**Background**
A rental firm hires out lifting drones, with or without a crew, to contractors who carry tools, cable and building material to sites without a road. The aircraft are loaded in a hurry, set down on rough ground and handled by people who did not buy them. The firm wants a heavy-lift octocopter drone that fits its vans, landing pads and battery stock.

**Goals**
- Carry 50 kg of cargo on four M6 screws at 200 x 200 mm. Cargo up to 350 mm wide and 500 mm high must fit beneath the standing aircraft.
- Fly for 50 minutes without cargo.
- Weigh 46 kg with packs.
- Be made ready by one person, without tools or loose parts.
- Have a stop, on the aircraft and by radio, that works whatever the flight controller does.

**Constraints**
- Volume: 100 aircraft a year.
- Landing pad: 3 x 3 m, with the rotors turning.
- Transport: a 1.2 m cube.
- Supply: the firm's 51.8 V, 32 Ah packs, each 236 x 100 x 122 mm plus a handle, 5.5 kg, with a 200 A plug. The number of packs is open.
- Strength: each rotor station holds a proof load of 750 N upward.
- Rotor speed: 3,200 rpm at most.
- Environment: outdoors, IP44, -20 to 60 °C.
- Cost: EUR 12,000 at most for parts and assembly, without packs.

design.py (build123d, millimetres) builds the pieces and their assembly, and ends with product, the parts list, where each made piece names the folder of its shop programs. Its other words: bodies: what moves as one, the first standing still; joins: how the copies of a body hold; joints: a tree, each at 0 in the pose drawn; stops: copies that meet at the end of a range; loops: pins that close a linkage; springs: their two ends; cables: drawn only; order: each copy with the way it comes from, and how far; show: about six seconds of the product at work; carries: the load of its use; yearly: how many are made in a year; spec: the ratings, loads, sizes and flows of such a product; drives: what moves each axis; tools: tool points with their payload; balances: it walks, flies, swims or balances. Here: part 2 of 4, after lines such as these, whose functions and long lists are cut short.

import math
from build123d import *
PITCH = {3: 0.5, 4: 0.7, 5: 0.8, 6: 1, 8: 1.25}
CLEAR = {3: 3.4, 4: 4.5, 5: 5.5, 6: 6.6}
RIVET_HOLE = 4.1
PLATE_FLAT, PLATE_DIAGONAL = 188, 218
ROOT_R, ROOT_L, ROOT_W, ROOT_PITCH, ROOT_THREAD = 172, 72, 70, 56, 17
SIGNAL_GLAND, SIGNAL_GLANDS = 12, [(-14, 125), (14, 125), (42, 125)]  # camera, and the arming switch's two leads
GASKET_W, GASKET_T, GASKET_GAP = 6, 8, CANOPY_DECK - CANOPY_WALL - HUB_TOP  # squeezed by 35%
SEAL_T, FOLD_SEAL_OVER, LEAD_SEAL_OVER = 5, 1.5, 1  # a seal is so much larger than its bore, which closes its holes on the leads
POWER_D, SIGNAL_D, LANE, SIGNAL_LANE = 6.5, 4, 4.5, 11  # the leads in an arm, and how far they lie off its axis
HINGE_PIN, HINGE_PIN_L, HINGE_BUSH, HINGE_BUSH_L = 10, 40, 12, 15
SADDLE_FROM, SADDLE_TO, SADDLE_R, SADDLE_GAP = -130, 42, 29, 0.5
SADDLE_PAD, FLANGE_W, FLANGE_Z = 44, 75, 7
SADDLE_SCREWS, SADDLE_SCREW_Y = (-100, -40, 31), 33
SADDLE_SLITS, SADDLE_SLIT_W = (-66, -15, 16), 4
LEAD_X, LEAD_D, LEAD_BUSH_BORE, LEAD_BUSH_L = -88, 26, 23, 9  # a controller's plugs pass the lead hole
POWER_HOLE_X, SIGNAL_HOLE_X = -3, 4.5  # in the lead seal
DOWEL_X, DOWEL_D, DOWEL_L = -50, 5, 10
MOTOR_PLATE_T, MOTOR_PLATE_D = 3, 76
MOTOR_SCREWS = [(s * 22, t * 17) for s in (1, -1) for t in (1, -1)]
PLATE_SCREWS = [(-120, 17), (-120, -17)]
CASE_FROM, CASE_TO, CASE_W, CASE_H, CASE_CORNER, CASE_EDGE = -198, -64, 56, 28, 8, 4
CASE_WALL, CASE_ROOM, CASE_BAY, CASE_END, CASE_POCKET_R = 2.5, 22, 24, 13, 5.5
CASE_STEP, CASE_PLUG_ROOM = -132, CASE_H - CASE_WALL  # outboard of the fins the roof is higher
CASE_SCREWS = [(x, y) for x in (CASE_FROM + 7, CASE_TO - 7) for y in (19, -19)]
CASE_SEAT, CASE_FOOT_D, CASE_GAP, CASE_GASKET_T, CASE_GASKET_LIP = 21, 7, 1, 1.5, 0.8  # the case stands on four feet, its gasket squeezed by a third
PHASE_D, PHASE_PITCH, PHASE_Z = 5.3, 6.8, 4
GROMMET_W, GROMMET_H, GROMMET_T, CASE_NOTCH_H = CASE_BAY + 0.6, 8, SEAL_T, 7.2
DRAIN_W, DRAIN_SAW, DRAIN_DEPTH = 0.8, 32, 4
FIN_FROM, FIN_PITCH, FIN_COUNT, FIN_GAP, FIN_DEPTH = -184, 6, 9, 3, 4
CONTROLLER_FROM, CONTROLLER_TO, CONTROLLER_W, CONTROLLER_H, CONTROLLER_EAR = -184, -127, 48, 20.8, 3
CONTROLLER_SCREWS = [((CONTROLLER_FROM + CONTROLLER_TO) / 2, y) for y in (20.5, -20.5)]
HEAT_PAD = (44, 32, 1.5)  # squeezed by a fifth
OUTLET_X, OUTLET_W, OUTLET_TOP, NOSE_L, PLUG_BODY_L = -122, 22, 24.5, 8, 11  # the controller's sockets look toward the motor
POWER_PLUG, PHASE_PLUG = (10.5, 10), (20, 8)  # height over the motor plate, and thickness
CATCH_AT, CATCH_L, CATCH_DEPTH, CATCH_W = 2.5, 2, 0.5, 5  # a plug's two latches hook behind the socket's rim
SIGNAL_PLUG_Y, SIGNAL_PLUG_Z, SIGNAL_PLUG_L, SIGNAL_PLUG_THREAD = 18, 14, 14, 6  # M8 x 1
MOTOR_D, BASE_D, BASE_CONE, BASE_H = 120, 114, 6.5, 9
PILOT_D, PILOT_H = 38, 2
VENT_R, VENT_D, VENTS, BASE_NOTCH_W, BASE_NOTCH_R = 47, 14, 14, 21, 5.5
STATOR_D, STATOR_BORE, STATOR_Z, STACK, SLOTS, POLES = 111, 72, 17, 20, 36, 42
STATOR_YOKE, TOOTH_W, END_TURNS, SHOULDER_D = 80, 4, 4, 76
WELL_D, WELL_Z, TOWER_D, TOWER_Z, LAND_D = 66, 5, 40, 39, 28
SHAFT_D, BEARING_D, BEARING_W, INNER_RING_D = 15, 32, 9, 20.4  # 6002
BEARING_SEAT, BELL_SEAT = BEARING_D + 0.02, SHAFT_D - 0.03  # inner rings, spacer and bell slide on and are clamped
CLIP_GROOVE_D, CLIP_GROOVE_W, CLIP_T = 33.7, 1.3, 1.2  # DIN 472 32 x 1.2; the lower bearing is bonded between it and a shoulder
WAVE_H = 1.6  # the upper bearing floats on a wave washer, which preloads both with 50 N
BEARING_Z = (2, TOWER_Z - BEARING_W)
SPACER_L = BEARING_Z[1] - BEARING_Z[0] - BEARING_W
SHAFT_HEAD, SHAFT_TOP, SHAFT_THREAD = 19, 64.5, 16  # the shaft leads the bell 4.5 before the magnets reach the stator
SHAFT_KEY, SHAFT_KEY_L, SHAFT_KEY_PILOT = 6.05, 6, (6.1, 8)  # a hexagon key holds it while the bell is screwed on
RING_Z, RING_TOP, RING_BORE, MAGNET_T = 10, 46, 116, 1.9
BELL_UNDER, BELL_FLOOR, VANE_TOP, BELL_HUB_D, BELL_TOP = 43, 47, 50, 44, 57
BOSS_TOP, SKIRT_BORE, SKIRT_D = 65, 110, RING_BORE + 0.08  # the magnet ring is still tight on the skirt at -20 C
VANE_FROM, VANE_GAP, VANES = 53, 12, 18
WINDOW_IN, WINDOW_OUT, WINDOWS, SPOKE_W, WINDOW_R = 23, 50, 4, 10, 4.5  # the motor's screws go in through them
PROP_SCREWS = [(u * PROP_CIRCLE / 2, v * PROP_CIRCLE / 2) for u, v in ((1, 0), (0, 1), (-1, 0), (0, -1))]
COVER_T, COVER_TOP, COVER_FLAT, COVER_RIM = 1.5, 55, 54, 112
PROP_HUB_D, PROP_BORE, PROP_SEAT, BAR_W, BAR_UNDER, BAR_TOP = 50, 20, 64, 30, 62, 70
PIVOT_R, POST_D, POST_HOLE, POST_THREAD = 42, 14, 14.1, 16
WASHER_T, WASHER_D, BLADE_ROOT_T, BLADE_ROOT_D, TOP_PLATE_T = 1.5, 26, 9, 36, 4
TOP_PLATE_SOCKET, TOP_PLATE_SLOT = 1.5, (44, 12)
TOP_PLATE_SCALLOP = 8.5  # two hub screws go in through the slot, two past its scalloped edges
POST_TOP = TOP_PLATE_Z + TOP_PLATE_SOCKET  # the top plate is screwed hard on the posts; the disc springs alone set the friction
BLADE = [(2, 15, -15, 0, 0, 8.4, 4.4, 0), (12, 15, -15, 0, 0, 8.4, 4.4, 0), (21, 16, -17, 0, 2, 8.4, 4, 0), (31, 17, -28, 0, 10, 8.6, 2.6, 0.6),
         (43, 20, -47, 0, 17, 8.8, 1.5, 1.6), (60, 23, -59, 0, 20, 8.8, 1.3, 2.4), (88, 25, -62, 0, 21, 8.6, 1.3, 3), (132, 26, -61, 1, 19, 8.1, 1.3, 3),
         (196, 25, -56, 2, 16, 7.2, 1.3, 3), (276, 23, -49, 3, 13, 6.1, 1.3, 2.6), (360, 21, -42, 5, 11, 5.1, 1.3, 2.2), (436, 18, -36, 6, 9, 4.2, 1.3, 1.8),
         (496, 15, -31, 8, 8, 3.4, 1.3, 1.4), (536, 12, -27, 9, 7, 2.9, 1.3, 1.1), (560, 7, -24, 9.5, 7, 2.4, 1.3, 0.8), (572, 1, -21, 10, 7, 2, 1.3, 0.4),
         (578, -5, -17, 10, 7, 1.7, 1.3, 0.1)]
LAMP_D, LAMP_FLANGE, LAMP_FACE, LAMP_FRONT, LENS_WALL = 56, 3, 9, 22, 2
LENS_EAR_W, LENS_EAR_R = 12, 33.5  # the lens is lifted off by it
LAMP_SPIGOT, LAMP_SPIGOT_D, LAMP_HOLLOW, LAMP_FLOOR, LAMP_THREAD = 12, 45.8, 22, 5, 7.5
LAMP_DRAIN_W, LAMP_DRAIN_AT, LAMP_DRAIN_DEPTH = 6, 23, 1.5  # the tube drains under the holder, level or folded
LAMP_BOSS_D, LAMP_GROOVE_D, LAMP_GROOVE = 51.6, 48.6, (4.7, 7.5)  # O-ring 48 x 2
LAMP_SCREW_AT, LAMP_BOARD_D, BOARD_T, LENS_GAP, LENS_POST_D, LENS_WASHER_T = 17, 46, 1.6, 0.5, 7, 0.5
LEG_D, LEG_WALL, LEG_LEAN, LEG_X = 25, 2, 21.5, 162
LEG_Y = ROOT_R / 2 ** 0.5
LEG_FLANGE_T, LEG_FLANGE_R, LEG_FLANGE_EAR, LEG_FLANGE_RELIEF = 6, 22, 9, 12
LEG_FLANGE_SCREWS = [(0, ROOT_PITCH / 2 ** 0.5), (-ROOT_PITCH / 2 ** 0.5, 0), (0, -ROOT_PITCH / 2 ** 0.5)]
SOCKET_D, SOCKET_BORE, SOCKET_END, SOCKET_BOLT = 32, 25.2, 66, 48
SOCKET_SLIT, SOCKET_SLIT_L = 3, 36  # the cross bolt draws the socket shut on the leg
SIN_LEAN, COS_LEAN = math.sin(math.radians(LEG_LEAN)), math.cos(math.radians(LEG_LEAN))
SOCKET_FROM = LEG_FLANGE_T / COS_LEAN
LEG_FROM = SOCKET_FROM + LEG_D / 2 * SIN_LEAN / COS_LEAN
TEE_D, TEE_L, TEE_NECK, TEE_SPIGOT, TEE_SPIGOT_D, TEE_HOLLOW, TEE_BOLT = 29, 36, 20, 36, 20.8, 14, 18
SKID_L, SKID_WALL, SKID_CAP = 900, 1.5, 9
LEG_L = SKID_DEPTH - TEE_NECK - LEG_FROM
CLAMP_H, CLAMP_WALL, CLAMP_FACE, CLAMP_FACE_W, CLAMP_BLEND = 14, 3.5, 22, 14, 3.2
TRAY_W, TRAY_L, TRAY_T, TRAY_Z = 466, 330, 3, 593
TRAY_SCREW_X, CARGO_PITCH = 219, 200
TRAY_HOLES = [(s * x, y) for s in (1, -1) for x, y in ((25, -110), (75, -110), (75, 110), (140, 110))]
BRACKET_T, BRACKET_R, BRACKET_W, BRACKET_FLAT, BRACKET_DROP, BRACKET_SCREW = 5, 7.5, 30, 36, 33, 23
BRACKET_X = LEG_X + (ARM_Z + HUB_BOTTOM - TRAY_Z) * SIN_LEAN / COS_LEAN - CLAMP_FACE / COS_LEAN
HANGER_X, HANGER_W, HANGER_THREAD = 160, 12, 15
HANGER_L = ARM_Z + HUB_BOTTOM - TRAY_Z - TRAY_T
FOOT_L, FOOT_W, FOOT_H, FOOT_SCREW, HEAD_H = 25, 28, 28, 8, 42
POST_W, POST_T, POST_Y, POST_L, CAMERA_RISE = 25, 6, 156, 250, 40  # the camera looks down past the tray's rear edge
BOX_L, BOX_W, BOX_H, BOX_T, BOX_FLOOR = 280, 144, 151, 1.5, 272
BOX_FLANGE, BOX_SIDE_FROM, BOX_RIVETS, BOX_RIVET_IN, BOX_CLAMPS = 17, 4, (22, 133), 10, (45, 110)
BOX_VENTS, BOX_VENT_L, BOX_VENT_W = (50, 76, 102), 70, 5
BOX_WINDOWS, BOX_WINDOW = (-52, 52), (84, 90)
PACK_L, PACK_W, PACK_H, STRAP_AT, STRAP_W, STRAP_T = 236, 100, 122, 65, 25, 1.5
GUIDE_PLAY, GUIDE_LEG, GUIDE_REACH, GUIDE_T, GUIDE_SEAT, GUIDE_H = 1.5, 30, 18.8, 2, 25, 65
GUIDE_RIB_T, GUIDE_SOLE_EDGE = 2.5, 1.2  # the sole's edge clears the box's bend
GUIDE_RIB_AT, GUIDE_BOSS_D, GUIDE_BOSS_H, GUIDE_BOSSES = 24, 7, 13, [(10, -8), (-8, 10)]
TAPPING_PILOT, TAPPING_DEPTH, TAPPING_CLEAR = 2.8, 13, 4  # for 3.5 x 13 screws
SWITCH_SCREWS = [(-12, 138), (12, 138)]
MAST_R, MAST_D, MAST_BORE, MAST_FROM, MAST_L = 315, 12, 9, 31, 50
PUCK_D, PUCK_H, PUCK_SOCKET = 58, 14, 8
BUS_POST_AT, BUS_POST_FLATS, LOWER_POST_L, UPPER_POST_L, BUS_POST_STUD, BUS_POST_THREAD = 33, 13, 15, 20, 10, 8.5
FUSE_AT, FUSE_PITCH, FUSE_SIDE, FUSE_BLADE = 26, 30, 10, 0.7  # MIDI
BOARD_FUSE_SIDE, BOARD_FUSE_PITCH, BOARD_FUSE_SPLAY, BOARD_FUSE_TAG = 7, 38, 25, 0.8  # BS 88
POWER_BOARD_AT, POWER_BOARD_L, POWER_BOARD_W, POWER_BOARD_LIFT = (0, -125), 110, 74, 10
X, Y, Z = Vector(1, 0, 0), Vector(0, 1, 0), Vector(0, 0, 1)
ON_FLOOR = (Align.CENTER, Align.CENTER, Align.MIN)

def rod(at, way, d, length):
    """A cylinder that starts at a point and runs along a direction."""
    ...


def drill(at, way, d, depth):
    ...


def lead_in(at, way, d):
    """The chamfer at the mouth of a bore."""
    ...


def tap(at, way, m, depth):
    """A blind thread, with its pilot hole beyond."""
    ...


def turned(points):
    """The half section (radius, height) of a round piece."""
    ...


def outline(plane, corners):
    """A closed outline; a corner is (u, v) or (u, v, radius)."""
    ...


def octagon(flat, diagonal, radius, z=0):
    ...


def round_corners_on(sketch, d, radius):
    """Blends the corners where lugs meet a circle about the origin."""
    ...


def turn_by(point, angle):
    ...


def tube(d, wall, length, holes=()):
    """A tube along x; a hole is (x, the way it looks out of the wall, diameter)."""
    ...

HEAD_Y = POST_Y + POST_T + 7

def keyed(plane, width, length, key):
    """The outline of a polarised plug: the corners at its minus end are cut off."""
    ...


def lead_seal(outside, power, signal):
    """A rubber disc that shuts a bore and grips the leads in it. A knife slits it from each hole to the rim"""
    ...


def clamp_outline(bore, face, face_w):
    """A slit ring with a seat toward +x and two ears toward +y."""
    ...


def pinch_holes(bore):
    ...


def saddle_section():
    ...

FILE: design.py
def make_pod_saddle():
    with BuildPart() as part:
        extrude(saddle_section(), amount=SADDLE_TO - SADDLE_FROM)
        with BuildSketch():
            with Locations([(x, s * (SADDLE_PAD / 2 + 15.5)) for x in SADDLE_SLITS for s in (1, -1)]):
                SlotOverall(30, SADDLE_SLIT_W, rotation=90)
        extrude(amount=SADDLE_R, mode=Mode.SUBTRACT)
        for x in SADDLE_SCREWS:
            drill((x, SADDLE_SCREW_Y, 0), Z, CLEAR[4], FLANGE_Z)
            drill((x, -SADDLE_SCREW_Y, 0), Z, 4, FLANGE_Z)
        for x, y in MOTOR_SCREWS + PLATE_SCREWS:
            drill((x, y, 0), Z, 5, SADDLE_R)
        for x, y in CASE_SCREWS[2:]:
            drill((x, y, 0), Z, CLEAR[3], SADDLE_R)  # room for the tips of two case screws
        drill((LEAD_X, 0, 0), Z, LEAD_D, SADDLE_R)
        drill((DOWEL_X, 0, 0), Z, DOWEL_D, SADDLE_R)
    return part.part


def make_motor_plate(tapped=True):
    with BuildPart() as part:
        with BuildSketch() as sketch:
            with Locations((CASE_FROM, 0)):
                RectangleRounded(-CASE_FROM, CASE_W, CASE_CORNER, align=(Align.MIN, Align.CENTER))
            Circle(MOTOR_PLATE_D / 2)
            round_corners_on(sketch, MOTOR_PLATE_D, 8)
            Circle(PILOT_D / 2 + 0.2, mode=Mode.SUBTRACT)
            with Locations(MOTOR_SCREWS + PLATE_SCREWS):
                Circle(CLEAR[5] / 2, mode=Mode.SUBTRACT)
            with Locations((LEAD_X, 0)):
                Circle(LEAD_D / 2 + 2, mode=Mode.SUBTRACT)
        extrude(amount=MOTOR_PLATE_T)
        for x, y in CASE_SCREWS + CONTROLLER_SCREWS if tapped else ():
            drill((x, y, 0), Z, 3, MOTOR_PLATE_T)
    return part.part


def make_lead_seal():
    return lead_seal(LEAD_BUSH_BORE + LEAD_SEAL_OVER, [(POWER_HOLE_X, s * LANE) for s in (1, -1)], [(SIGNAL_HOLE_X, s * LANE) for s in (1, -1)])


CASE_L, CASE_MIDDLE = CASE_TO - CASE_FROM, (CASE_TO + CASE_FROM) / 2


def case_room(start=None, inset=0):
    """The room in a controller's case, seen from below; with a start, only what lies outboard of it."""
    with BuildSketch() as sketch:
        for end, width in ((CASE_END, CASE_W - 2 * CASE_WALL), (CASE_WALL, CASE_BAY)):
            inboard = CASE_FROM + end if start is None else start
            with Locations((inboard + inset, 0)):
                RectangleRounded(CASE_TO - end - inboard - 2 * inset, width - 2 * inset, CASE_POCKET_R - inset, align=(Align.MIN, Align.CENTER))
    return sketch.sketch


def make_controller_case():
    """A lid without leads: the controller and its plugs stay on the motor plate."""
    with BuildPart() as part:
        with BuildSketch(Plane.XY.offset(CASE_GAP)):
            with Locations((CASE_MIDDLE, 0)):
                RectangleRounded(CASE_L, CASE_W, CASE_CORNER)
        extrude(amount=CASE_H - CASE_GAP)
        fillet(part.faces().sort_by(Axis.Z)[-1].edges(), CASE_EDGE)
        extrude(case_room(), amount=CASE_ROOM, mode=Mode.SUBTRACT)
        extrude(case_room(CASE_STEP), amount=CASE_PLUG_ROOM, mode=Mode.SUBTRACT)
        with Locations((CASE_TO, 0, 0)):
            Box(2 * CASE_END, CASE_BAY, CASE_NOTCH_H, align=ON_FLOOR, mode=Mode.SUBTRACT)  # for the phase leads' grommet
        with Locations([(FIN_FROM + k * FIN_PITCH, 0, CASE_H - FIN_DEPTH) for k in range(FIN_COUNT)]):
            Box(FIN_GAP, 2 * CASE_W, FIN_DEPTH, align=ON_FLOOR, mode=Mode.SUBTRACT)
        for x, y in CASE_SCREWS:
            add(rod((x, y, 0), Z, CASE_FOOT_D, CASE_GAP))
            drill((x, y, 0), Z, CLEAR[3], CASE_H)
            drill((x, y, CASE_SEAT), Z, 6.5, CASE_H)
    return part.part


DRAIN_AT = (CASE_TO - DRAIN_DEPTH + DRAIN_SAW / 2, 0, CASE_PLUG_ROOM - DRAIN_W)


def make_lower_controller_case():
    """It hangs like a cup, so a slit drains the corner that is lowest with the arm level or folded."""
    with BuildPart() as part:
        add(make_controller_case())
        drill(DRAIN_AT, Z, DRAIN_SAW, DRAIN_W)
    return part.part


def make_case_gasket():
    with BuildPart() as part:
        with BuildSketch():
            with Locations((CASE_MIDDLE, 0)):
                RectangleRounded(CASE_L, CASE_W, CASE_CORNER)
            add(case_room(inset=CASE_GASKET_LIP), mode=Mode.SUBTRACT)
            with Locations((CASE_TO, 0)):
                Rectangle(3 * CASE_END, GROMMET_W, mode=Mode.SUBTRACT)
            with Locations((LEAD_X, 0)):
                Circle(LEAD_D / 2 + 2, mode=Mode.SUBTRACT)
            with Locations(CASE_SCREWS):
                Circle(CASE_FOOT_D / 2 + 0.25, mode=Mode.SUBTRACT)
        extrude(amount=CASE_GASKET_T)
    return part.part


def make_phase_grommet():
    """A knife slits it from each hole to its top"""
    with BuildPart() as part:
        with BuildSketch():
            Rectangle(GROMMET_W, GROMMET_H, align=(Align.CENTER, Align.MIN))
            with Locations([(k * PHASE_PITCH, PHASE_Z) for k in (-1, 0, 1)]):
                Circle(PHASE_D / 2, mode=Mode.SUBTRACT)
        extrude(amount=GROMMET_T)
    return part.part


VENT_AT = [turn_by((VENT_R, 0), k * 360 / VENTS) for k in range(VENTS) if 2 * k != VENTS]  # a notch for the phase leads stands for the inboard one
BASE_OUTSIDE = [(PILOT_D / 2 - 0.5, -PILOT_H), (PILOT_D / 2, -PILOT_H + 0.5), (PILOT_D / 2, 0), (MOTOR_PLATE_D / 2, 0), (BASE_D / 2, BASE_CONE), (BASE_D / 2, BASE_H),
                (SHOULDER_D / 2, BASE_H), (SHOULDER_D / 2, STATOR_Z), (STATOR_BORE / 2 - 0.03, STATOR_Z), (STATOR_BORE / 2 - 0.03, STATOR_Z + STACK - 0.5),
                (STATOR_BORE / 2 - 0.5, STATOR_Z + STACK), (TOWER_D / 2, STATOR_Z + STACK), (TOWER_D / 2, TOWER_Z)]
LAND_Z = (BEARING_Z[0] + BEARING_W, BEARING_Z[1] - WAVE_H)
BASE_INSIDE = [(BEARING_SEAT / 2 + 0.5, TOWER_Z), (BEARING_SEAT / 2, TOWER_Z - 0.5), (BEARING_SEAT / 2, LAND_Z[1]), (LAND_D / 2, LAND_Z[1]),
               (LAND_D / 2, LAND_Z[0]), (BEARING_SEAT / 2, LAND_Z[0]), (BEARING_SEAT / 2, -PILOT_H + 0.5), (BEARING_SEAT / 2 + 0.5, -PILOT_H)]
CLIP_GROOVE_Z = (BEARING_Z[0] - CLIP_GROOVE_W, BEARING_Z[0])


def make_motor_base():
    with BuildPart() as part:
        revolve(turned(BASE_OUTSIDE + BASE_INSIDE), Axis.Z)
        with BuildSketch(Plane.XY.offset(WELL_Z)):
            Circle(WELL_D / 2)
            Circle(TOWER_D / 2, mode=Mode.SUBTRACT)
        extrude(amount=TOWER_Z, mode=Mode.SUBTRACT)
        for x, y in MOTOR_SCREWS:
            drill((x, y, 0), Z, CLEAR[5], WELL_Z)
        for x, y in VENT_AT:
            drill((x, y, 0), Z, VENT_D, BASE_H)
        drill((0, 0, CLIP_GROOVE_Z[0]), Z, CLIP_GROOVE_D, CLIP_GROOVE_W)
        with BuildSketch():
            with Locations((VENT_D / 2 - VENT_R, 0)):
                RectangleRounded(BASE_D / 4, BASE_NOTCH_W, BASE_NOTCH_R, align=(Align.MAX, Align.CENTER))
        extrude(amount=BASE_H, mode=Mode.SUBTRACT)
    return part.part


SHAFT_OUTSIDE = [(SHAFT_HEAD / 2 - 0.3, 0), (SHAFT_HEAD / 2, 0.3), (SHAFT_HEAD / 2, BEARING_Z[0]), (SHAFT_D / 2, BEARING_Z[0]), (SHAFT_D / 2, TOWER_Z),
                 (BELL_SEAT / 2, TOWER_Z + 0.4), (BELL_SEAT / 2, SHAFT_TOP - 0.5), (BELL_SEAT / 2 - 0.5, SHAFT_TOP)]


def make_motor_shaft():
    with BuildPart() as part:
        revolve(turned([(0, 0), *SHAFT_OUTSIDE, (0, SHAFT_TOP)]), Axis.Z)
        tap((0, 0, SHAFT_TOP), -Z, 6, SHAFT_THREAD)
        drill((0, 0, 0), Z, *SHAFT_KEY_PILOT)
        hex_socket(SHAFT_KEY, SHAFT_KEY_L, SHAFT_KEY_L)
    return part.part


def make_bearing_spacer():
    with BuildPart() as part:
        Cylinder(SHAFT_HEAD / 2, SPACER_L, align=ON_FLOOR)
        Hole(SHAFT_D / 2 + 0.1)
    return part.part


BELL_RECESS = [(SHAFT_HEAD / 2 + 0.5, TOWER_Z), (SHAFT_HEAD / 2 + 0.5, BELL_UNDER), (SKIRT_BORE / 2, BELL_UNDER), (SKIRT_BORE / 2, TOWER_Z)]
BELL_SKIRT = [(SKIRT_D / 2 - 0.4, TOWER_Z), (SKIRT_D / 2, TOWER_Z + 0.8), (SKIRT_D / 2, RING_TOP), (MOTOR_D / 2, RING_TOP)]
BELL_TOPSIDE = [(MOTOR_D / 2, VANE_TOP), (BELL_HUB_D / 2, VANE_TOP), (BELL_HUB_D / 2, BELL_TOP - 0.5), (BELL_HUB_D / 2 - 0.5, BELL_TOP), (SHAFT_HEAD / 2, BELL_TOP),
                (SHAFT_HEAD / 2, BOSS_TOP - 0.3), (SHAFT_HEAD / 2 - 0.3, BOSS_TOP)]


def bell_windows():
    with BuildSketch(Plane.XY.offset(BELL_UNDER)) as sketch:
        Circle(WINDOW_OUT)
        Circle(WINDOW_IN, mode=Mode.SUBTRACT)
        for k in range(WINDOWS // 2):
            Rectangle(MOTOR_D, SPOKE_W, rotation=k * 360 / WINDOWS, mode=Mode.SUBTRACT)
        fillet(sketch.vertices(), WINDOW_R)
    return sketch.sketch


def make_motor_bell():
    """With its magnet ring on, it is balanced to ISO 21940 G6.3 by epoxy putty in the corner of its skirt."""
    bore = [(SHAFT_D / 2, BOSS_TOP), (SHAFT_D / 2, TOWER_Z + 0.4), (SHAFT_D / 2 + 0.4, TOWER_Z)]
    with BuildPart() as part:
        revolve(turned(BELL_RECESS + BELL_SKIRT + BELL_TOPSIDE + bore), Axis.Z)
        with BuildSketch(Plane.XY.offset(BELL_FLOOR)):
            Circle(VANE_FROM)
            with PolarLocations(VANE_FROM, VANES):
                Rectangle(MOTOR_D / 4, VANE_GAP)
            Circle(BELL_HUB_D / 2, mode=Mode.SUBTRACT)
        extrude(amount=VANE_TOP - BELL_FLOOR, mode=Mode.SUBTRACT)
        extrude(bell_windows(), amount=VANE_TOP - BELL_UNDER, mode=Mode.SUBTRACT)
        for x, y in PROP_SCREWS:
            drill((x, y, BELL_UNDER), Z, 4, BELL_TOP)
    return part.part


COVER_BORE = BELL_HUB_D + 0.4
COVER_UPPER = [(MOTOR_D / 2, VANE_TOP + COVER_T), (COVER_RIM / 2, VANE_TOP + COVER_T), (COVER_FLAT / 2, COVER_TOP), (COVER_BORE / 2, COVER_TOP)]
COVER_LOWER = [(r, z - COVER_T) for r, z in COVER_UPPER[::-1]]


def make_fan_cover():
    with BuildPart() as part:
        revolve(turned(COVER_UPPER + COVER_LOWER), Axis.Z)
    return part.part


def make_propeller_hub():
    with BuildPart() as part:
        add(rod((0, 0, COVER_TOP), Z, PROP_HUB_D, BAR_UNDER - COVER_TOP))
        with BuildSketch(Plane.XY.offset(BAR_UNDER)) as sketch:
            SlotCenterToCenter(2 * PIVOT_R, BAR_W)
            Circle(PROP_HUB_D / 2)
            round_corners_on(sketch, PROP_HUB_D, 8)
        extrude(amount=BAR_TOP - BAR_UNDER)
        for s in (1, -1):
            add(rod((s * PIVOT_R, 0, BAR_TOP), Z, POST_D, POST_TOP - BAR_TOP))
        chamfer(part.edges().group_by(Axis.Z)[-1], 0.4)
        for s in (1, -1):
            drill((s * PIVOT_R, 0, POST_TOP), -Z, 6, POST_THREAD)
            drill((s * PIVOT_R, 0, POST_TOP), -Z, 6 - PITCH[6], POST_TOP)
        drill((0, 0, COVER_TOP), Z, BELL_HUB_D + 0.1, BELL_TOP - COVER_TOP)
        drill((0, 0, COVER_TOP), Z, PROP_BORE, BAR_TOP)
        for x, y in PROP_SCREWS:
            drill((x, y, COVER_TOP), Z, CLEAR[4], BAR_TOP)
            drill((x, y, PROP_SEAT), Z, 8, BAR_TOP)
    return part.part


def make_propeller_top_plate():
    with BuildPart() as part:
        with BuildSketch():
            SlotCenterToCenter(2 * PIVOT_R, BAR_W)
            SlotOverall(*TOP_PLATE_SLOT, mode=Mode.SUBTRACT)
            with Locations(PROP_SCREWS[1::2]):
                Circle(TOP_PLATE_SCALLOP / 2, mode=Mode.SUBTRACT)
        extrude(amount=TOP_PLATE_T)
        for s in (1, -1):
            drill((s * PIVOT_R, 0, 0), Z, CLEAR[6], TOP_PLATE_T)
            drill((s * PIVOT_R, 0, 0), Z, POST_D + 0.15, TOP_PLATE_SOCKET)
    return part.part


def blade_mean(row, y, hand):
    """Height of the blade's mean line at y; hand is 1 for a blade that turns anticlockwise, seen from above."""
    _, lead, trail, rise, pitch, _, _, camber = row
    u = (lead - hand * y) / (lead - trail)
    return rise + hand * y * math.tan(math.radians(pitch)) + camber * 4 * u * (1 - u)


def blade_section(row, hand):
    x, lead, trail, _, _, thick, edge, _ = row
    steps = (0, 0.03, 0.1, 0.22, 0.38, 0.56, 0.74, 0.9, 1)
    aerofoil = (0, 0.45, 0.76, 0.96, 1, 0.85, 0.58, 0.25, 0)
    shank = (0, 0.4, 0.7, 0.92, 1, 1, 0.95, 0.68, 0)
    blend = min(max((x - 18) / 27, 0), 1)
    skins = []
    for side in (1, -1):
        ys = [hand * (lead + (trail - lead) * u) for u in steps]
        halves = [(edge + (thick - edge) * (a * blend + b * (1 - blend))) / 2 for a, b in zip(aerofoil, shank)]
        skins.append([Vector(x, y, blade_mean(row, y, hand) + side * h) for y, h in zip(ys, halves)])
    upper, lower = skins
    return Wire([Edge.make_spline(upper, parameters=list(steps)), Edge.make_line(upper[-1], lower[-1]), Edge.make_spline(lower, parameters=list(steps)), Edge.make_line(lower[0], upper[0])])


def faired(rows):
    """The rows with one more on a smooth curve between each two."""
    ends = [[3 * a - 3 * b + c for a, b, c in zip(*three)] for three in (rows[:3], rows[:-4:-1])]
    padded, out = [ends[0], *rows, ends[1]], [rows[0]]
    for four in zip(padded, padded[1:], padded[2:], padded[3:]):
        out += [[(9 * (b + c) - a - d) / 16 for a, b, c, d in zip(*four)], four[2]]
    return out


def blade(hand):
    r, h = BLADE_ROOT_D / 2, BLADE_ROOT_T / 2
    with BuildPart() as part:
        revolve(turned([(0, -h), (r - 0.5, -h), (r, -1), (r, 1), (r - 0.5, h), (0, h)]), Axis.Z)
        add(Solid.make_loft([blade_section(row, hand) for row in faired(BLADE)]))
        drill((0, 0, -h), Z, POST_HOLE, BLADE_ROOT_T)
    return part.part


def make_upper_blade():  # the steel bush and the foam core are drawn as one with the laminate
    return blade(1)


def make_lower_blade():
    return blade(-1)


HOLDER_BACK = [(LAMP_SPIGOT_D / 2 - 0.5, -LAMP_SPIGOT), (LAMP_SPIGOT_D / 2, -LAMP_SPIGOT + 0.5), (LAMP_SPIGOT_D / 2, 0), (LAMP_D / 2, 0)]
HOLDER_FRONT = [(LAMP_D / 2, LAMP_FLANGE), (LAMP_BOSS_D / 2, LAMP_FLANGE), (LAMP_BOSS_D / 2, LAMP_FACE - 0.5), (LAMP_BOSS_D / 2 - 0.5, LAMP_FACE)]
HOLDER_FLOOR = LAMP_FLOOR - LAMP_SPIGOT
LAMP_SCREWS = [(LAMP_SCREW_AT, 0), (-LAMP_SCREW_AT, 0)]


def make_lamp_holder():
    """A gland shuts it against the tube; +x is down."""
    inside = [(LAMP_HOLLOW / 2, LAMP_FACE), (LAMP_HOLLOW / 2, HOLDER_FLOOR), (SIGNAL_GLAND / 2, HOLDER_FLOOR), (SIGNAL_GLAND / 2, -LAMP_SPIGOT)]
    with BuildPart() as part:
        revolve(turned(HOLDER_BACK + HOLDER_FRONT + inside), Axis.Z)
        revolve(turned([(r / 2, z) for r, z in zip((LAMP_GROOVE_D, LAMP_D, LAMP_D, LAMP_GROOVE_D), sorted(LAMP_GROOVE * 2))]), Axis.Z, mode=Mode.SUBTRACT)
        for x, y in LAMP_SCREWS:
            tap((x, y, LAMP_FACE), -Z, 3, LAMP_THREAD)
        with BuildSketch(Plane.XY.offset(LAMP_DRAIN_DEPTH)):
            with Locations((LAMP_DRAIN_AT + LAMP_D / 4, 0)):
                SlotCenterToCenter(LAMP_D / 2, LAMP_DRAIN_W)
        extrude(amount=-LAMP_SPIGOT - LAMP_DRAIN_DEPTH, mode=Mode.SUBTRACT)
    return part.part


def make_lamp_board():
    with BuildPart() as part:
        Cylinder(LAMP_BOARD_D / 2, BOARD_T, align=ON_FLOOR)
        for x, y in LAMP_SCREWS:
            drill((x, y, 0), Z, 3.2, BOARD_T)
    return part.part


LENS_RIM = LAMP_FLANGE + LENS_GAP


def lens_body(inset):
    with BuildPart() as part:
        with Locations((0, 0, LENS_RIM)):
            Cone(LAMP_D / 2 - inset, LAMP_D / 2 - inset - 0.35, LAMP_FRONT - LENS_RIM - inset, align=ON_FLOOR)
        fillet(part.edges().sort_by(Axis.Z)[-1], 5 - inset)
    return part.part


def lens_posts():
    foot, roof, r = LAMP_FACE + BOARD_T, LAMP_FRONT - LENS_WALL, LENS_POST_D / 2
    section = outline(Plane.XZ, [(0, foot), (r - 0.2, foot), (r, roof, 0.8), (r + 1.2, roof), (r + 1.2, roof + 1), (0, roof + 1)])
    return [Pos(x, y, 0) * Solid.revolve(section.face(), 360, Axis.Z) for x, y in LAMP_SCREWS]


def lens_holes():
    foot = LAMP_FACE + BOARD_T
    return [Solid.make_cone(CLEAR[3] / 2, CLEAR[3] / 2 + 0.12, LAMP_FRONT - foot, Plane((x, y, foot))) for x, y in LAMP_SCREWS]


def make_lamp_lens():
    with BuildPart() as part:
        add(lens_body(0))
        with BuildSketch(Plane.XY.offset(LENS_RIM)):
            RectangleRounded(LENS_EAR_R, LENS_EAR_W, 4, align=(Align.MIN, Align.CENTER))
        extrude(amount=LENS_WALL, taper=1)
        add(lens_body(LENS_WALL), mode=Mode.SUBTRACT)
        add(lens_posts())
        add(lens_holes(), mode=Mode.SUBTRACT)
    return part.part


# ================================================================ landing gear, tray and boxes
def make_leg_flange():
    socket = (LEG_X - LEG_Y + SOCKET_FROM * SIN_LEAN, 0)
    with BuildPart() as part:
        with BuildSketch() as sketch:
            reach, ear, r = ROOT_PITCH / 2 ** 0.5, LEG_FLANGE_EAR, LEG_FLANGE_R
            tip = reach + ear * 2 ** 0.5
            add(outline(Plane.XY, [(-tip, 0, ear), (0, -tip, ear), (tip - r, -r, 10), (socket[0] + r, -r, r - 1), (socket[0] + r, r, r - 1), (tip - r, r, 10), (0, tip, ear)]))
            with Locations(LEG_FLANGE_SCREWS):
                Circle(CLEAR[6] / 2, mode=Mode.SUBTRACT)
            with Locations((reach, 0)):
                Circle(LEG_FLANGE_RELIEF / 2, mode=Mode.SUBTRACT)  # clears a root screw's head
            with Locations((-4, 0)):
                Circle(18, mode=Mode.SUBTRACT)
        extrude(amount=LEG_FLANGE_T)
    return part.part


def make_leg_socket():
    with BuildPart() as part:
        with Locations((-LEG_D / 2, 0, 0)):
            add(tube(SOCKET_D, (SOCKET_D - SOCKET_BORE) / 2, SOCKET_END - SOCKET_FROM + LEG_D / 2))
        split(bisect_by=Plane((0, 0, 0), z_dir=(COS_LEAN, 0, -SIN_LEAN)))
        drill((SOCKET_BOLT - SOCKET_FROM, -SOCKET_D, 0), Y, CLEAR[4], 2 * SOCKET_D)
        lead_in((SOCKET_END - SOCKET_FROM, 0, 0), -X, SOCKET_BORE)
        with BuildSketch():
            with Locations((SOCKET_END - SOCKET_FROM, 0)):
                SlotOverall(2 * SOCKET_SLIT_L, SOCKET_SLIT)
        extrude(amount=-SOCKET_D, mode=Mode.SUBTRACT)
    return part.part


LEG_HOLES = [(x, way, CLEAR[4]) for x in (SOCKET_BOLT - LEG_FROM, LEG_L - TEE_BOLT) for way in (Y, -Y)]
SKID_HOLES = [(SKID_L / 2 + s * LEG_Y, Y, RIVET_HOLE) for s in (1, -1)]


def make_leg():
    return tube(LEG_D, LEG_WALL, LEG_L, LEG_HOLES)


def make_skid():
    return tube(LEG_D, SKID_WALL, SKID_L, SKID_HOLES)


def make_skid_tee():
    with BuildPart() as part:
        with BuildSketch(Plane.XZ) as sketch:
            Circle(TEE_D / 2)
            Rectangle(LEG_D, TEE_NECK, align=(Align.CENTER, Align.MIN))
            round_corners_on(sketch, TEE_D, 6.5)
        extrude(amount=TEE_L / 2, both=True)
        add(rod((0, 0, TEE_NECK), Z, TEE_SPIGOT_D, TEE_SPIGOT))
        chamfer(part.edges().sort_by(Axis.Z)[-1], 0.5)
        drill((0, -TEE_L, 0), Y, SOCKET_BORE, 2 * TEE_L)
        drill((0, 0, 0), Z, TEE_HOLLOW, TEE_NECK + TEE_SPIGOT)
        drill((0, -TEE_L, TEE_NECK + TEE_BOLT), Y, CLEAR[4], 2 * TEE_L)
        drill((0, 0, 0), -X, RIVET_HOLE, TEE_D)
    return part.part


def make_leg_clamp():
    with BuildPart() as part:
        extrude(clamp_outline(LEG_D, CLAMP_FACE, CLAMP_FACE_W), amount=CLAMP_H / 2, both=True)
        pinch_holes(LEG_D)
        for s in (1, -1):
            lead_in((0, 0, s * CLAMP_H / 2), -s * Z, LEG_D)
        drill((0, 0, 0), X, 5, CLAMP_FACE)
    return part.part


FOOT_X = HANGER_X + HANGER_W / 2 + FOOT_L / 2
FOOT_Y = POST_Y - FOOT_L / 2
FOOT_HOLES = [(s * FOOT_X, t * FOOT_SCREW) for s in (1, -1) for t in (1, -1)] + [(t * FOOT_SCREW, s * FOOT_Y) for s in (1, -1) for t in (1, -1)]
TRAY_SCREWS = [(s * TRAY_SCREW_X, t * LEG_Y) for s in (1, -1) for t in (1, -1)]

def make_tray():
    with BuildPart() as part:
        with BuildSketch():
            RectangleRounded(TRAY_W, TRAY_L, 4)
            with Locations(FOOT_HOLES + TRAY_SCREWS):
                Circle(CLEAR[5] / 2, mode=Mode.SUBTRACT)
            with GridLocations(CARGO_PITCH, CARGO_PITCH, 2, 2):
                Circle(CLEAR[6] / 2, mode=Mode.SUBTRACT)  # cargo mount, four M6
            with Locations(TRAY_HOLES):
                Circle(CLEAR[4] / 2, mode=Mode.SUBTRACT)
        extrude(amount=TRAY_T)
    return part.part


def make_tray_bracket():
    t, down, normal = BRACKET_T, Vector(SIN_LEAN, -COS_LEAN), Vector(COS_LEAN, SIN_LEAN)
    tip, knee = down * BRACKET_DROP, -t * math.tan(math.radians(45 - LEG_LEAN / 2))
    corners = [(-BRACKET_FLAT, 0), (-BRACKET_FLAT, -t), (knee, -t, BRACKET_R), tuple(tip - normal * t)[:2], tuple(tip)[:2], (0, 0, BRACKET_R + t)]
    with BuildPart() as part:
        extrude(outline(Plane.XZ, corners), amount=BRACKET_W / 2, both=True)
        drill((TRAY_SCREW_X - BRACKET_X, 0, 0), -Z, CLEAR[5], t)
        drill((SIN_LEAN * BRACKET_SCREW, 0, -COS_LEAN * BRACKET_SCREW), (-COS_LEAN, 0, -SIN_LEAN), CLEAR[5], t)
    return part.part


def make_hanger():
    with BuildPart() as part:
        Box(HANGER_W, HANGER_W, HANGER_L, align=ON_FLOOR)
        tap((0, 0, HANGER_L), -Z, 6, HANGER_THREAD)
        drill((-HANGER_W, 0, FOOT_H / 2), X, CLEAR[6], 2 * HANGER_W)
    return part.part


POST_HOLES = (FOOT_H / 2, HANGER_L - HEAD_H + FOOT_H / 2)


def make_tray_post():
    with BuildPart() as part:
        Box(POST_T, POST_W, POST_L, align=ON_FLOOR)
        for z in POST_HOLES:
            drill((-POST_T, 0, z), X, CLEAR[6], 2 * POST_T)
        drill((-POST_T, 0, CAMERA_RISE), X, CLEAR[4], 2 * POST_T)
    return part.part


HEAD_L, FOOT_THREAD = 2 * (HEAD_Y - POST_Y - POST_T), 10


def anchor_block(length, height):
    """A block that is screwed to a plate at z = 0 and takes a hanger's screw along x."""
    with BuildPart() as part:
        Box(length, FOOT_W, height, align=ON_FLOOR)
        for s in (1, -1):
            tap((0, s * FOOT_SCREW, 0), Z, 5, FOOT_THREAD)
        drill((-length, 0, height - FOOT_H / 2), X, 6, 2 * length)
    return part.part


def make_hanger_foot():
    return anchor_block(FOOT_L, FOOT_H)


def make_post_head():
    return anchor_block(HEAD_L, HEAD_H)


def channel(width, height):
    """The section of a sheet bent to a U."""
    w, t = width / 2, BOX_T
    return outline(Plane.XZ, [(-w, height), (-w, 0, 2 * t), (w, 0, 2 * t), (w, height), (w - t, height), (w - t, t, t), (t - w, t, t), (t - w, height)])


BOX_WALL_HOLES = [(s * (BOX_W / 2 - BOX_RIVET_IN), z, RIVET_HOLE) for s in (1, -1) for z in BOX_RIVETS]
STRAP_SLOTS = [(s * STRAP_AT, t * (PACK_W + STRAP_T) / 2) for s in (1, -1) for t in (1, -1)]
GUIDE_AT = [(s * (PACK_L / 2 + GUIDE_PLAY), t * (PACK_W / 2 + GUIDE_PLAY)) for s, t in ((1, 1), (-1, 1), (-1, -1), (1, -1))]
GUIDE_SCREWS = [tuple(Vector(at) + Vector(turn_by(boss, 90 * k)))[:2] for k, at in enumerate(GUIDE_AT) for boss in GUIDE_BOSSES]


def make_battery_box():
    with BuildPart() as part:
        extrude(channel(BOX_L, BOX_H), amount=BOX_W / 2, both=True)
        for y, z, d in BOX_WALL_HOLES:
            drill((-BOX_L, y, z), X, d, 2 * BOX_L)
        for y, z in SWITCH_SCREWS:
            drill((0, y, z), X, CLEAR[4], BOX_L)
        with BuildSketch(Plane.YZ):
            with Locations([(0, z) for z in BOX_VENTS]):
                SlotOverall(BOX_VENT_L, BOX_VENT_W)
        extrude(amount=BOX_L, both=True, mode=Mode.SUBTRACT)
        with BuildSketch():
            with Locations(STRAP_SLOTS):
                SlotCenterToCenter(STRAP_W, 4)
            with Locations(GUIDE_SCREWS):
                Circle(TAPPING_CLEAR / 2)
        extrude(amount=BOX_T, mode=Mode.SUBTRACT)
    return part.part


BOX_SIDE_L, BOX_SIDE_H = BOX_L - 2 * BOX_T, BOX_H - BOX_SIDE_FROM
BOX_MIDDLE = (BOX_H + BOX_SIDE_FROM) / 2
BOX_SIDE_SCREWS = [(s * LEG_Y, z - BOX_MIDDLE) for s in (1, -1) for z in BOX_CLAMPS]


def make_box_side():
    with BuildPart() as part:
        extrude(channel(BOX_SIDE_L, BOX_FLANGE), amount=BOX_SIDE_H / 2, both=True)
        for z in BOX_RIVETS:
            drill((-BOX_L, z - BOX_MIDDLE, BOX_RIVET_IN), X, RIVET_HOLE, 2 * BOX_L)
        with BuildSketch():
            with Locations(BOX_SIDE_SCREWS):
                Circle(CLEAR[5] / 2)
            with Locations([(x, 0) for x in BOX_WINDOWS]):
                RectangleRounded(*BOX_WINDOW, 12)
        extrude(amount=BOX_T, mode=Mode.SUBTRACT)
    return part.part


def guide_holes():
    return [Solid.make_cone(TAPPING_PILOT / 2 + 0.06, TAPPING_PILOT / 2 - 0.06, GUIDE_BOSS_H, Plane((x, y, 0))) for x, y in GUIDE_BOSSES]


def make_pack_guide():
    """A corner of the pack's seat; the pack lies toward -x and -y, and a ramp on each leg leads it in from the box's wall."""
    def angle(width, z):
        draft = z * math.tan(math.radians(1))
        inner, outer, end = draft, width - draft, draft - GUIDE_LEG
        return outline(Plane.XY.offset(z), [(inner, inner), (inner, end), (outer, end), (outer, outer), (end, outer), (end, inner)])

    def mouth(z, out):
        return outline(Plane.XY.offset(z), [(-2 * GUIDE_LEG, -2 * GUIDE_LEG), (out, -2 * GUIDE_LEG), (out, out), (-2 * GUIDE_LEG, out)])

    with BuildPart() as part:
        loft([angle(GUIDE_REACH - GUIDE_SOLE_EDGE, 0), angle(GUIDE_REACH, GUIDE_SOLE_EDGE), angle(GUIDE_REACH, GUIDE_T)], ruled=True)
        loft([angle(GUIDE_RIB_T, 0), angle(GUIDE_RIB_T, GUIDE_SEAT + 3)], ruled=True)
        with BuildSketch(Plane.XY.offset(GUIDE_T)) as ribs:
            with Locations(Pos(1, -GUIDE_RIB_AT), Pos(-GUIDE_RIB_AT, 1) * Rot(0, 0, 90)):
                Rectangle(GUIDE_REACH - 1.1, GUIDE_RIB_T, align=(Align.MIN, Align.CENTER))
        extrude(ribs.sketch, amount=GUIDE_H - GUIDE_T, taper=0.5)
        loft([mouth(GUIDE_SEAT, 0), mouth(GUIDE_H, GUIDE_REACH - 1.2)], ruled=True, mode=Mode.SUBTRACT)
        with Locations(GUIDE_BOSSES):
            Cone(GUIDE_BOSS_D / 2 + 0.25, GUIDE_BOSS_D / 2, GUIDE_BOSS_H, align=ON_FLOOR)
        add(guide_holes(), mode=Mode.SUBTRACT)
    return part.part


# ================================================================ bought pieces
def hex_socket(across_flats, top, depth):
    with BuildSketch(Plane.XY.offset(top)) as sketch:
        RegularPolygon(across_flats / 2, 6, major_radius=False)
    extrude(sketch.sketch, amount=-depth, mode=Mode.SUBTRACT)


def shank(m, length):
    return [(0, -length), (0.39 * m, -length), (m / 2, 0.11 * m - length), (m / 2, 0)]


def cap_screw(m, length):  # ISO 4762
    head, key = {3: (5.5, 2.5), 4: (7, 3), 5: (8.5, 4), 6: (10, 5)}[m]
    with BuildPart() as part:
        revolve(turned(shank(m, length) + [(head / 2, 0), (head / 2, 0.9 * m), (head / 2 - 0.09 * m, m), (0, m)]), Axis.Z)
        hex_socket(key, m, 0.55 * m)
    return part.part


def button_screw(m, length):  # ISO 7380
    head, key = {3: (5.7, 2), 4: (7.6, 2.5), 5: (9.5, 3), 6: (10.5, 4)}[m]
    with BuildPart() as part:
        with BuildSketch(Plane.XZ):
            with BuildLine():
                Polyline((0.65 * key, 0.55 * m), (0, 0.55 * m), *shank(m, length), (head / 2, 0), (head / 2, 0.08 * m))
                RadiusArc((head / 2, 0.08 * m), (0.65 * key, 0.55 * m), -0.6 * head)
            make_face()
        revolve(axis=Axis.Z)
        hex_socket(key, 0.55 * m, 0.33 * m)
    return part.part


def lock_nut(m):  # ISO 7040
    flats, body, height = {4: (7, 3.2, 5), 5: (8, 4.7, 6.2), 6: (10, 5.2, 7), 8: (13, 6.8, 9.2)}[m]
    with BuildPart() as part:
        with BuildSketch():
            RegularPolygon(flats / 2, 6, major_radius=False)
        extrude(amount=body)
        Cylinder(0.47 * flats, height, align=ON_FLOOR)
        drill((0, 0, 0), Z, m, height)
    return part.part


def make_link_jam_nut():  # ISO 4035 M5
    return hexagon_spacer(8, 5, 2.5)


def ring(bore, outside, height):
    with BuildPart() as part:
        Cylinder(outside / 2, height, align=ON_FLOOR)
        drill((0, 0, 0), Z, bore, height)
    return part.part


def revolved(points):
    with BuildPart() as part:
        revolve(turned(points), Axis.Z)
    return part.part


def tapping_screw():  # 3.5 x 13, pan head
    return revolved([(0, -13), (0.35, -13), (1.75, -10.2), (1.75, 0), (3.3, 0), (3.3, 1.7), (2.25, 2.9), (0, 2.9)])


def dowel(d, length):  # ISO 2338
    return revolved([(0, 0), (0.4 * d, 0), (d / 2, 0.1 * d), (d / 2, length - 0.1 * d), (0.4 * d, length), (0, length)])


def clinch_stud(m, length):
    return revolved([(0, 0), (m / 2, 0), (m / 2, length - 0.6), (m / 2 - 0.6, length), (0, length)])


def disc_pack(outside, inside, thick, free, fitted, nested):
    """Nested disc springs as fitted, standing on their outer edge."""
    rise, wall = fitted - thick, nested * thick
    return revolved([(outside / 2, 0), (outside / 2, wall), (inside / 2, wall + rise), (inside / 2, rise)])


def pack_height(outside, inside, thick, free, fitted, nested):
    return fitted + (nested - 1) * thick


def spring_pin(d, length):  # ISO 8750, as fitted; it is 0.25 to 0.5 thicker before
    return revolved([(0.3 * d, 0), (0.45 * d, 0), (d / 2, 0.2 * d), (d / 2, length - 0.2 * d), (0.45 * d, length), (0.3 * d, length)])


RIVET_D, RIVET_HEAD, RIVET_RIM, RIVET_CROWN, RIVET_BULB, RIVET_MANDREL = 4, 8.4, 0.59, 1.7, 5.8, 2.45


def blind_rivet(grip):
    """As set, with the broken mandrel's head in it."""
    bore, back, tail = RIVET_MANDREL / 2, -grip, -grip - RIVET_D
    with BuildPart() as part:
        with BuildSketch(Plane.XZ):
            with BuildLine():
                Polyline((RIVET_HEAD / 2, RIVET_RIM), (RIVET_HEAD / 2, 0), (RIVET_D / 2, 0), (RIVET_D / 2, back))
                Spline((RIVET_D / 2, back), (RIVET_BULB / 2, back - 0.4 * RIVET_D), (0.54 * RIVET_D, tail), tangents=((1, 0), (-0.2, -1)))
                Polyline((0.54 * RIVET_D, tail), (0.46 * RIVET_D, tail), (0.46 * RIVET_D, tail - 0.7), (0.25 * RIVET_D, tail - 0.4 * RIVET_D), (0, tail - 0.4 * RIVET_D),
                         (0, 0.3 * RIVET_CROWN), (bore, 0.3 * RIVET_CROWN), (bore, RIVET_CROWN))
                ThreePointArc((bore, RIVET_CROWN), (0.32 * RIVET_HEAD, RIVET_RIM + 0.72 * (RIVET_CROWN - RIVET_RIM)), (RIVET_HEAD / 2, RIVET_RIM))
            make_face()
        revolve(axis=Axis.Z)
    return part.part


def make_hinge_pin():  # ISO 7379, 10 x 40, M8
    r, top = HINGE_PIN / 2, HINGE_PIN_L + 7
    thread = [(0, -13), (3.2, -13), (4, -12.2), (4, -2.8), (3.1, -2.8), (3.1, 0)]
    with BuildPart() as part:
        revolve(turned(thread + [(r - 0.3, 0), (r, 0.3), (r, HINGE_PIN_L), (8, HINGE_PIN_L), (8, top - 0.7), (7.3, top), (0, top)]), Axis.Z)
        hex_socket(5, top, 4.2)
    return part.part


def make_hinge_bush():
    bore, r = HINGE_PIN / 2 + 0.02, HINGE_BUSH / 2
    return revolved([(bore, 0), (r - 0.2, 0), (r, 0.6), (r, HINGE_BUSH_L - 0.6), (r - 0.2, HINGE_BUSH_L), (bore, HINGE_BUSH_L)])


def make_bearing_circlip():  # DIN 472 32 x 1.2, as fitted
    r = CLIP_GROOVE_D / 2
    with BuildPart() as part:
        with BuildSketch():
            Circle(r)
            with Locations((0, -0.6)):
                Circle(r - 2.6, mode=Mode.SUBTRACT)
            with Locations((5.4, -13.4), (-5.4, -13.4)):
                Circle(2.4)
                Circle(1.25, mode=Mode.SUBTRACT)
            Rectangle(6.6, 2 * r, align=(Align.CENTER, Align.MAX), mode=Mode.SUBTRACT)
        extrude(amount=CLIP_T)
    return part.part


def make_wave_washer():  # 31.6 x 26.4 x 0.4, at its working height
    thick = 0.4
    wave = (WAVE_H - thick) / 2
    rims = [Edge.make_spline([(*turn_by((d / 2, 0), a), wave + wave * math.cos(math.radians(3 * a))) for a in range(0, 360, 10)], periodic=True) for d in (26.4, 31.6)]
    with BuildPart() as part:
        extrude(Face.make_surface_from_curves(*rims), amount=thick, dir=Z)
    return part.part


def make_stator_stack():
    with BuildPart() as part:
        with BuildSketch(Plane.XY.offset(STATOR_Z)):
            Circle(STATOR_YOKE / 2)
            with PolarLocations(STATOR_D / 2, SLOTS):
                Rectangle((STATOR_D - STATOR_BORE) / 2 - 1, TOOTH_W, align=(Align.MAX, Align.CENTER))
                Rectangle(1.4, 7, align=(Align.MAX, Align.CENTER))
            Circle(STATOR_BORE / 2, mode=Mode.SUBTRACT)
        extrude(amount=STACK)
    return part.part


def make_stator_windings():
    inner, outer, low, high = STATOR_YOKE / 2 + 1, STATOR_D / 2 - 2, STATOR_Z - END_TURNS, STATOR_Z + STACK + END_TURNS
    with BuildPart() as part:
        revolve(turned([(inner, low), (outer, low), (outer, high - 2), (outer - 2, high), (inner + 2, high), (inner, high - 2)]), Axis.Z)
        with Locations((0, 0, STATOR_Z)):
            with PolarLocations((inner + outer) / 2, SLOTS):
                Box(20, TOOTH_W, STACK, align=ON_FLOOR, mode=Mode.SUBTRACT)
        with Locations((0, 0, low + 1.5)):
            with PolarLocations((inner + outer) / 2, SLOTS, 180 / SLOTS):
                Box(20, 0.8, high - low, align=ON_FLOOR, mode=Mode.SUBTRACT)
    return part.part


def make_magnet_ring():
    with BuildPart() as part:
        with Locations((0, 0, RING_Z)):
            add(ring(RING_BORE, MOTOR_D, RING_TOP - RING_Z))
        with Locations((0, 0, STATOR_Z - 1)):
            with PolarLocations(RING_BORE / 2 - MAGNET_T, POLES):
                Box(MAGNET_T + 0.5, 7, STACK + 2, align=(Align.MIN, Align.CENTER, Align.MIN))
    return part.part


def plug_nose(z, thick):
    return keyed(Plane((OUTLET_X, 0, z), x_dir=Z, z_dir=X), thick - 2, OUTLET_W - 3, 2)


def make_speed_controller():
    """A potted block under a heat spreader, with its sockets in the outboard end."""
    with BuildPart() as part:
        with BuildSketch():
            with Locations((CONTROLLER_FROM, 0)):
                RectangleRounded(CONTROLLER_TO - CONTROLLER_FROM + 5, CONTROLLER_W, 5, align=(Align.MIN, Align.CENTER))
            with Locations((CONTROLLER_TO, 0)):
                Rectangle(10, CONTROLLER_W, align=(Align.MIN, Align.CENTER), mode=Mode.SUBTRACT)
        extrude(amount=CONTROLLER_H)
        with Locations((OUTLET_X, 0, 0)):
            Box(NOSE_L + 1, OUTLET_W, OUTLET_TOP, align=(Align.MAX, Align.CENTER, Align.MIN))
        for z, thick in (POWER_PLUG, PHASE_PLUG):
            extrude(plug_nose(z, thick), amount=-NOSE_L, mode=Mode.SUBTRACT)
            with Locations([(OUTLET_X - CATCH_AT + 0.1, s * OUTLET_W / 2, z) for s in (1, -1)]):
                Box(CATCH_L + 0.4, 2 * CATCH_DEPTH + 0.2, CATCH_W + 0.6, align=(Align.MAX, Align.CENTER, Align.CENTER), mode=Mode.SUBTRACT)
        for s in (1, -1):
            drill((CONTROLLER_TO, s * SIGNAL_PLUG_Y, SIGNAL_PLUG_Z), -X, 8, SIGNAL_PLUG_THREAD + 2)
        for x, y in CONTROLLER_SCREWS:
            drill((x, y, 0), Z, CLEAR[3], CONTROLLER_EAR)
            drill((x, y, CONTROLLER_EAR), Z, 8, CONTROLLER_H)
    return part.part


def latching_plug(z, thick):
    side, back, catch = OUTLET_W / 2, OUTLET_X + PLUG_BODY_L, OUTLET_X - CATCH_AT
    latch = [(back, side - 1), (back, side + 1.4), (catch - CATCH_L, side + 1.4), (catch - CATCH_L, side + 0.3), (catch - 0.4, side - CATCH_DEPTH), (catch, side - CATCH_DEPTH),
             (catch, side + 0.3), (back - 2, side + 0.3), (back - 2, side - 1)]
    with BuildPart() as part:
        with Locations((OUTLET_X, 0, z)):
            Box(PLUG_BODY_L, OUTLET_W, thick, align=(Align.MIN, Align.CENTER, Align.CENTER))
        extrude(plug_nose(z, thick), amount=-NOSE_L)
        for s in (1, -1):
            extrude(outline(Plane.XY.offset(z), [(x, s * y) for x, y in latch][::s]), amount=CATCH_W / 2, both=True)
    return part.part


def make_signal_plug():
    return revolved([(0, -SIGNAL_PLUG_THREAD), (3.4, -SIGNAL_PLUG_THREAD), (4, 0.6 - SIGNAL_PLUG_THREAD), (4, 0), (4.8, 0), (4.8, 7), (3.2, SIGNAL_PLUG_L), (0, SIGNAL_PLUG_L)])


def make_heat_pad():
    with BuildPart() as part:
        Box(*HEAT_PAD, align=ON_FLOOR)
    return part.part


def make_lamp_seal():  # O-ring 48 x 2
    with BuildPart() as part:
        Torus(25, 1)
    return part.part


def hexagon_spacer(flats, bore, height):
    with BuildPart() as part:
        with BuildSketch():
            RegularPolygon(flats / 2, 6, major_radius=False)
            Circle(bore / 2, mode=Mode.SUBTRACT)
        extrude(amount=height)
    return part.part


def make_board_standoff():
    flats = 5.5
    with BuildPart() as part:
        Cylinder(0.59 * flats, POWER_BOARD_LIFT, align=ON_FLOOR)
        chamfer(part.edges().filter_by(GeomType.CIRCLE), 0.08 * flats)
        with BuildSketch():
            RegularPolygon(flats / 2, 6, major_radius=False, rotation=30)
        extrude(amount=POWER_BOARD_LIFT, mode=Mode.INTERSECT)
        drill((0, 0, 0), Z, 3, POWER_BOARD_LIFT)
    return part.part


GLANDS, GLAND_THREAD, GLAND_NUT = {16: (19, 15.2, 21.2, 25, 10), 12: (15, 12, 16.7, 22, 7)}, 8, 2.8  # flats, neck, cap, height, bore


def gland(m):
    flats, neck, cap, height, bore = GLANDS[m]
    with BuildPart() as part:
        revolve(turned([(bore / 2, -GLAND_THREAD), (m / 2, -GLAND_THREAD), (m / 2, 0), (neck / 2, 3.5), (neck / 2, 5.5), (cap / 2, 5.5), (cap / 2, height - 6), (neck / 2, height),
                        (bore / 2, height)]), Axis.Z)
        add(hexagon_spacer(flats, bore, 3.5))
    return part.part


def make_antenna():
    stud, bore = SIGNAL_GLAND / 2, 1.6
    return revolved([(bore, -GLAND_THREAD), (stud, -GLAND_THREAD), (stud, 0), (9, 0), (9, 8), (6, 12), (5, 68), (3, 70), (0, 70), (0, 0), (bore, 0)])


def make_canopy_gasket():  # drawn at its free thickness, as deep into the plate as into the canopy
    with BuildPart() as part:
        extrude(octagon(PLATE_FLAT, PLATE_DIAGONAL, 10), amount=GASKET_T)
        extrude(octagon(PLATE_FLAT - GASKET_W, PLATE_DIAGONAL - GASKET_W, 10 - GASKET_W), amount=GASKET_T, mode=Mode.SUBTRACT)
    return part.part


def cable_bush(hole, bore, length, flange):
    """A flanged sleeve that is bedded in a hole with silicone."""
    r, top = hole / 2 - 0.05, 3.5
    return revolved([(bore / 2 + 0.4, top), (flange / 2, top), (flange / 2, 0), (r, 0), (r, 0.4 - length), (r - 0.4, -length), (bore / 2, -length), (bore / 2, top - 0.4)])


CAP_BORE = 0.97 * LEG_D  # it is stretched over the skid


def make_skid_cap():
    return revolved([(0, 3), (TEE_D / 2 - 2, 3), (TEE_D / 2, 1), (TEE_D / 2, -SKID_CAP), (CAP_BORE / 2, -SKID_CAP), (CAP_BORE / 2, 0), (0, 0)])


def insulating_post(length, stud, m=5, flats=BUS_POST_FLATS):
    with BuildPart() as part:
        with BuildSketch():
            RegularPolygon(flats / 2, 6, major_radius=False, rotation=30)
        extrude(amount=length)
        drill((0, 0, 0), Z, m, BUS_POST_THREAD)
        if stud:
            add(rod((0, 0, length), Z, m, stud))
        else:
            drill((0, 0, length), -Z, m, BUS_POST_THREAD)
    return part.part


# hole, palm, thickness, barrel, its start and end
ARM_LUG, MINUS_LUG, FEED_LUG, BOARD_LUG = (5.3, 12, 2, 8.5, 11, 25), (6.4, 13, 1.5, 8.5, 11, 25), (6.4, 14, 2.5, 11, 14, 32), (4.3, 8, 1, 4.3, 7, 17)


def cable_lug(hole, palm, thick, barrel, start, end):
    with BuildPart() as part:
        with BuildSketch():
            Circle(palm / 2)
            Rectangle(start + 3, barrel * 0.7, align=(Align.MIN, Align.CENTER))
            Circle(hole / 2, mode=Mode.SUBTRACT)
        extrude(amount=thick)
        add(rod((start, 0, barrel / 2 + 0.1), X, barrel, end - start))
    return part.part


def make_motor_fuse():
    with BuildPart() as part:
        with BuildSketch():
            with Locations((FUSE_PITCH / 2, 0)):
                RectangleRounded(FUSE_PITCH + 11, 12, 2)
            with Locations((0, 0), (FUSE_PITCH, 0)):
                Circle(CLEAR[5] / 2, mode=Mode.SUBTRACT)
        extrude(amount=FUSE_BLADE)
        with Locations((FUSE_PITCH / 2, 0, 1)):
            Box(16, 12, 8)
    return part.part


def make_board_fuse():
    with BuildPart() as part:
        with BuildSketch():
            with Locations((BOARD_FUSE_PITCH / 2, 0)):
                RectangleRounded(BOARD_FUSE_PITCH + 9, 7.5, 1)
            with Locations((0, 0), (BOARD_FUSE_PITCH, 0)):
                Circle(4.3 / 2, mode=Mode.SUBTRACT)
        extrude(amount=BOARD_FUSE_TAG)
        with Locations((BOARD_FUSE_PITCH / 2, 0, 4.3)):
            Cylinder(4.2, 26, rotation=(0, 90, 0))
    return part.part


def module(length, width, height, sockets):
    """A cased module with keyed sockets in its walls; their places are shares of its half sizes."""
    with BuildPart() as part:
        with BuildSketch():
            RectangleRounded(length, width, 4)
        extrude(amount=height)
        chamfer(part.faces().sort_by(Axis.Z)[-1].edges(), 1.5)
        with Locations([(x * length / 2, y * width / 2, 8) for x, y in sockets]):
            Box(12, 12, 6)
    return part.part


def make_flight_controller():
    return module(56, 76, 18, ((1, 0), (-1, 0), (0, 1), (0, -1), (0.6, -1), (-0.6, -1)))


def make_receiver():
    return module(44, 60, 15, ((-1, 0), (0.5, -1), (-0.5, -1)))


def make_radio():
    with BuildPart() as part:
        add(module(56, 84, 22, ((1, 0), (0.5, 1), (-0.5, 1), (0, -1))))
        drill((0, 0, 22), -Z, 38, 6)
        add(rod((0, 0, 16), Z, 14, 5))
        with Locations((0, 0, 16)):
            with PolarLocations(12, 7):
                Box(12, 1.2, 5, rotation=(0, 0, 25), align=ON_FLOOR)  # fan
    return part.part


def make_satellite_receiver():
    with BuildPart() as part:
        with Locations((0, 0, 5)):
            Cylinder(PUCK_D / 2, PUCK_H, align=ON_FLOOR)
        fillet(part.edges().filter_by(GeomType.CIRCLE), 5)
        Cylinder(10, 5, align=ON_FLOOR)
        drill((0, 0, 0), Z, MAST_D + 0.1, PUCK_SOCKET)
    return part.part


SWITCH_W, SWITCH_H, SWITCH_D = 46, 104, 30


def make_arming_switch():
    """It stands behind a box's rear wall, clear of the pack's way: x outward from that wall, z up from its rim."""
    with BuildPart() as part:
        with BuildSketch(Plane.YZ):
            with Locations((0, 2)):
                RectangleRounded(SWITCH_W, SWITCH_H, 9, align=(Align.CENTER, Align.MIN))
        extrude(amount=SWITCH_D)
        with Locations((1.5, 0, 0)):
            Box(3, SWITCH_W - 6, 44)
        with Locations([(0, 0, z) for z in (50, 68, 86)]):
            Box(4, SWITCH_W, 3, mode=Mode.SUBTRACT)
        add(rod((SWITCH_D, 0, 70), X, 22, 10))  # stop button, which glows while the throttle lines are held low
        for y, z in SWITCH_SCREWS:
            drill((0, y, z - BOX_H), X, CLEAR[4], 3)
    return part.part


def make_cargo_camera():
    with BuildPart() as part:
        with BuildSketch(Plane.XY.offset(-7)):
            RectangleRounded(36, 26, 3, align=(Align.MIN, Align.CENTER))
        extrude(amount=14)
        add(rod((24, 0, -7), -Z, 14, 4))
        drill((0, 0, 0), X, 4, 10)
    return part.part


PLUG_AT, PLUG_L, PLUG_W, PLUG_H, PLUG_DEPTH, PLUG_POLE = 32, 56, 24, 38, 12, 14
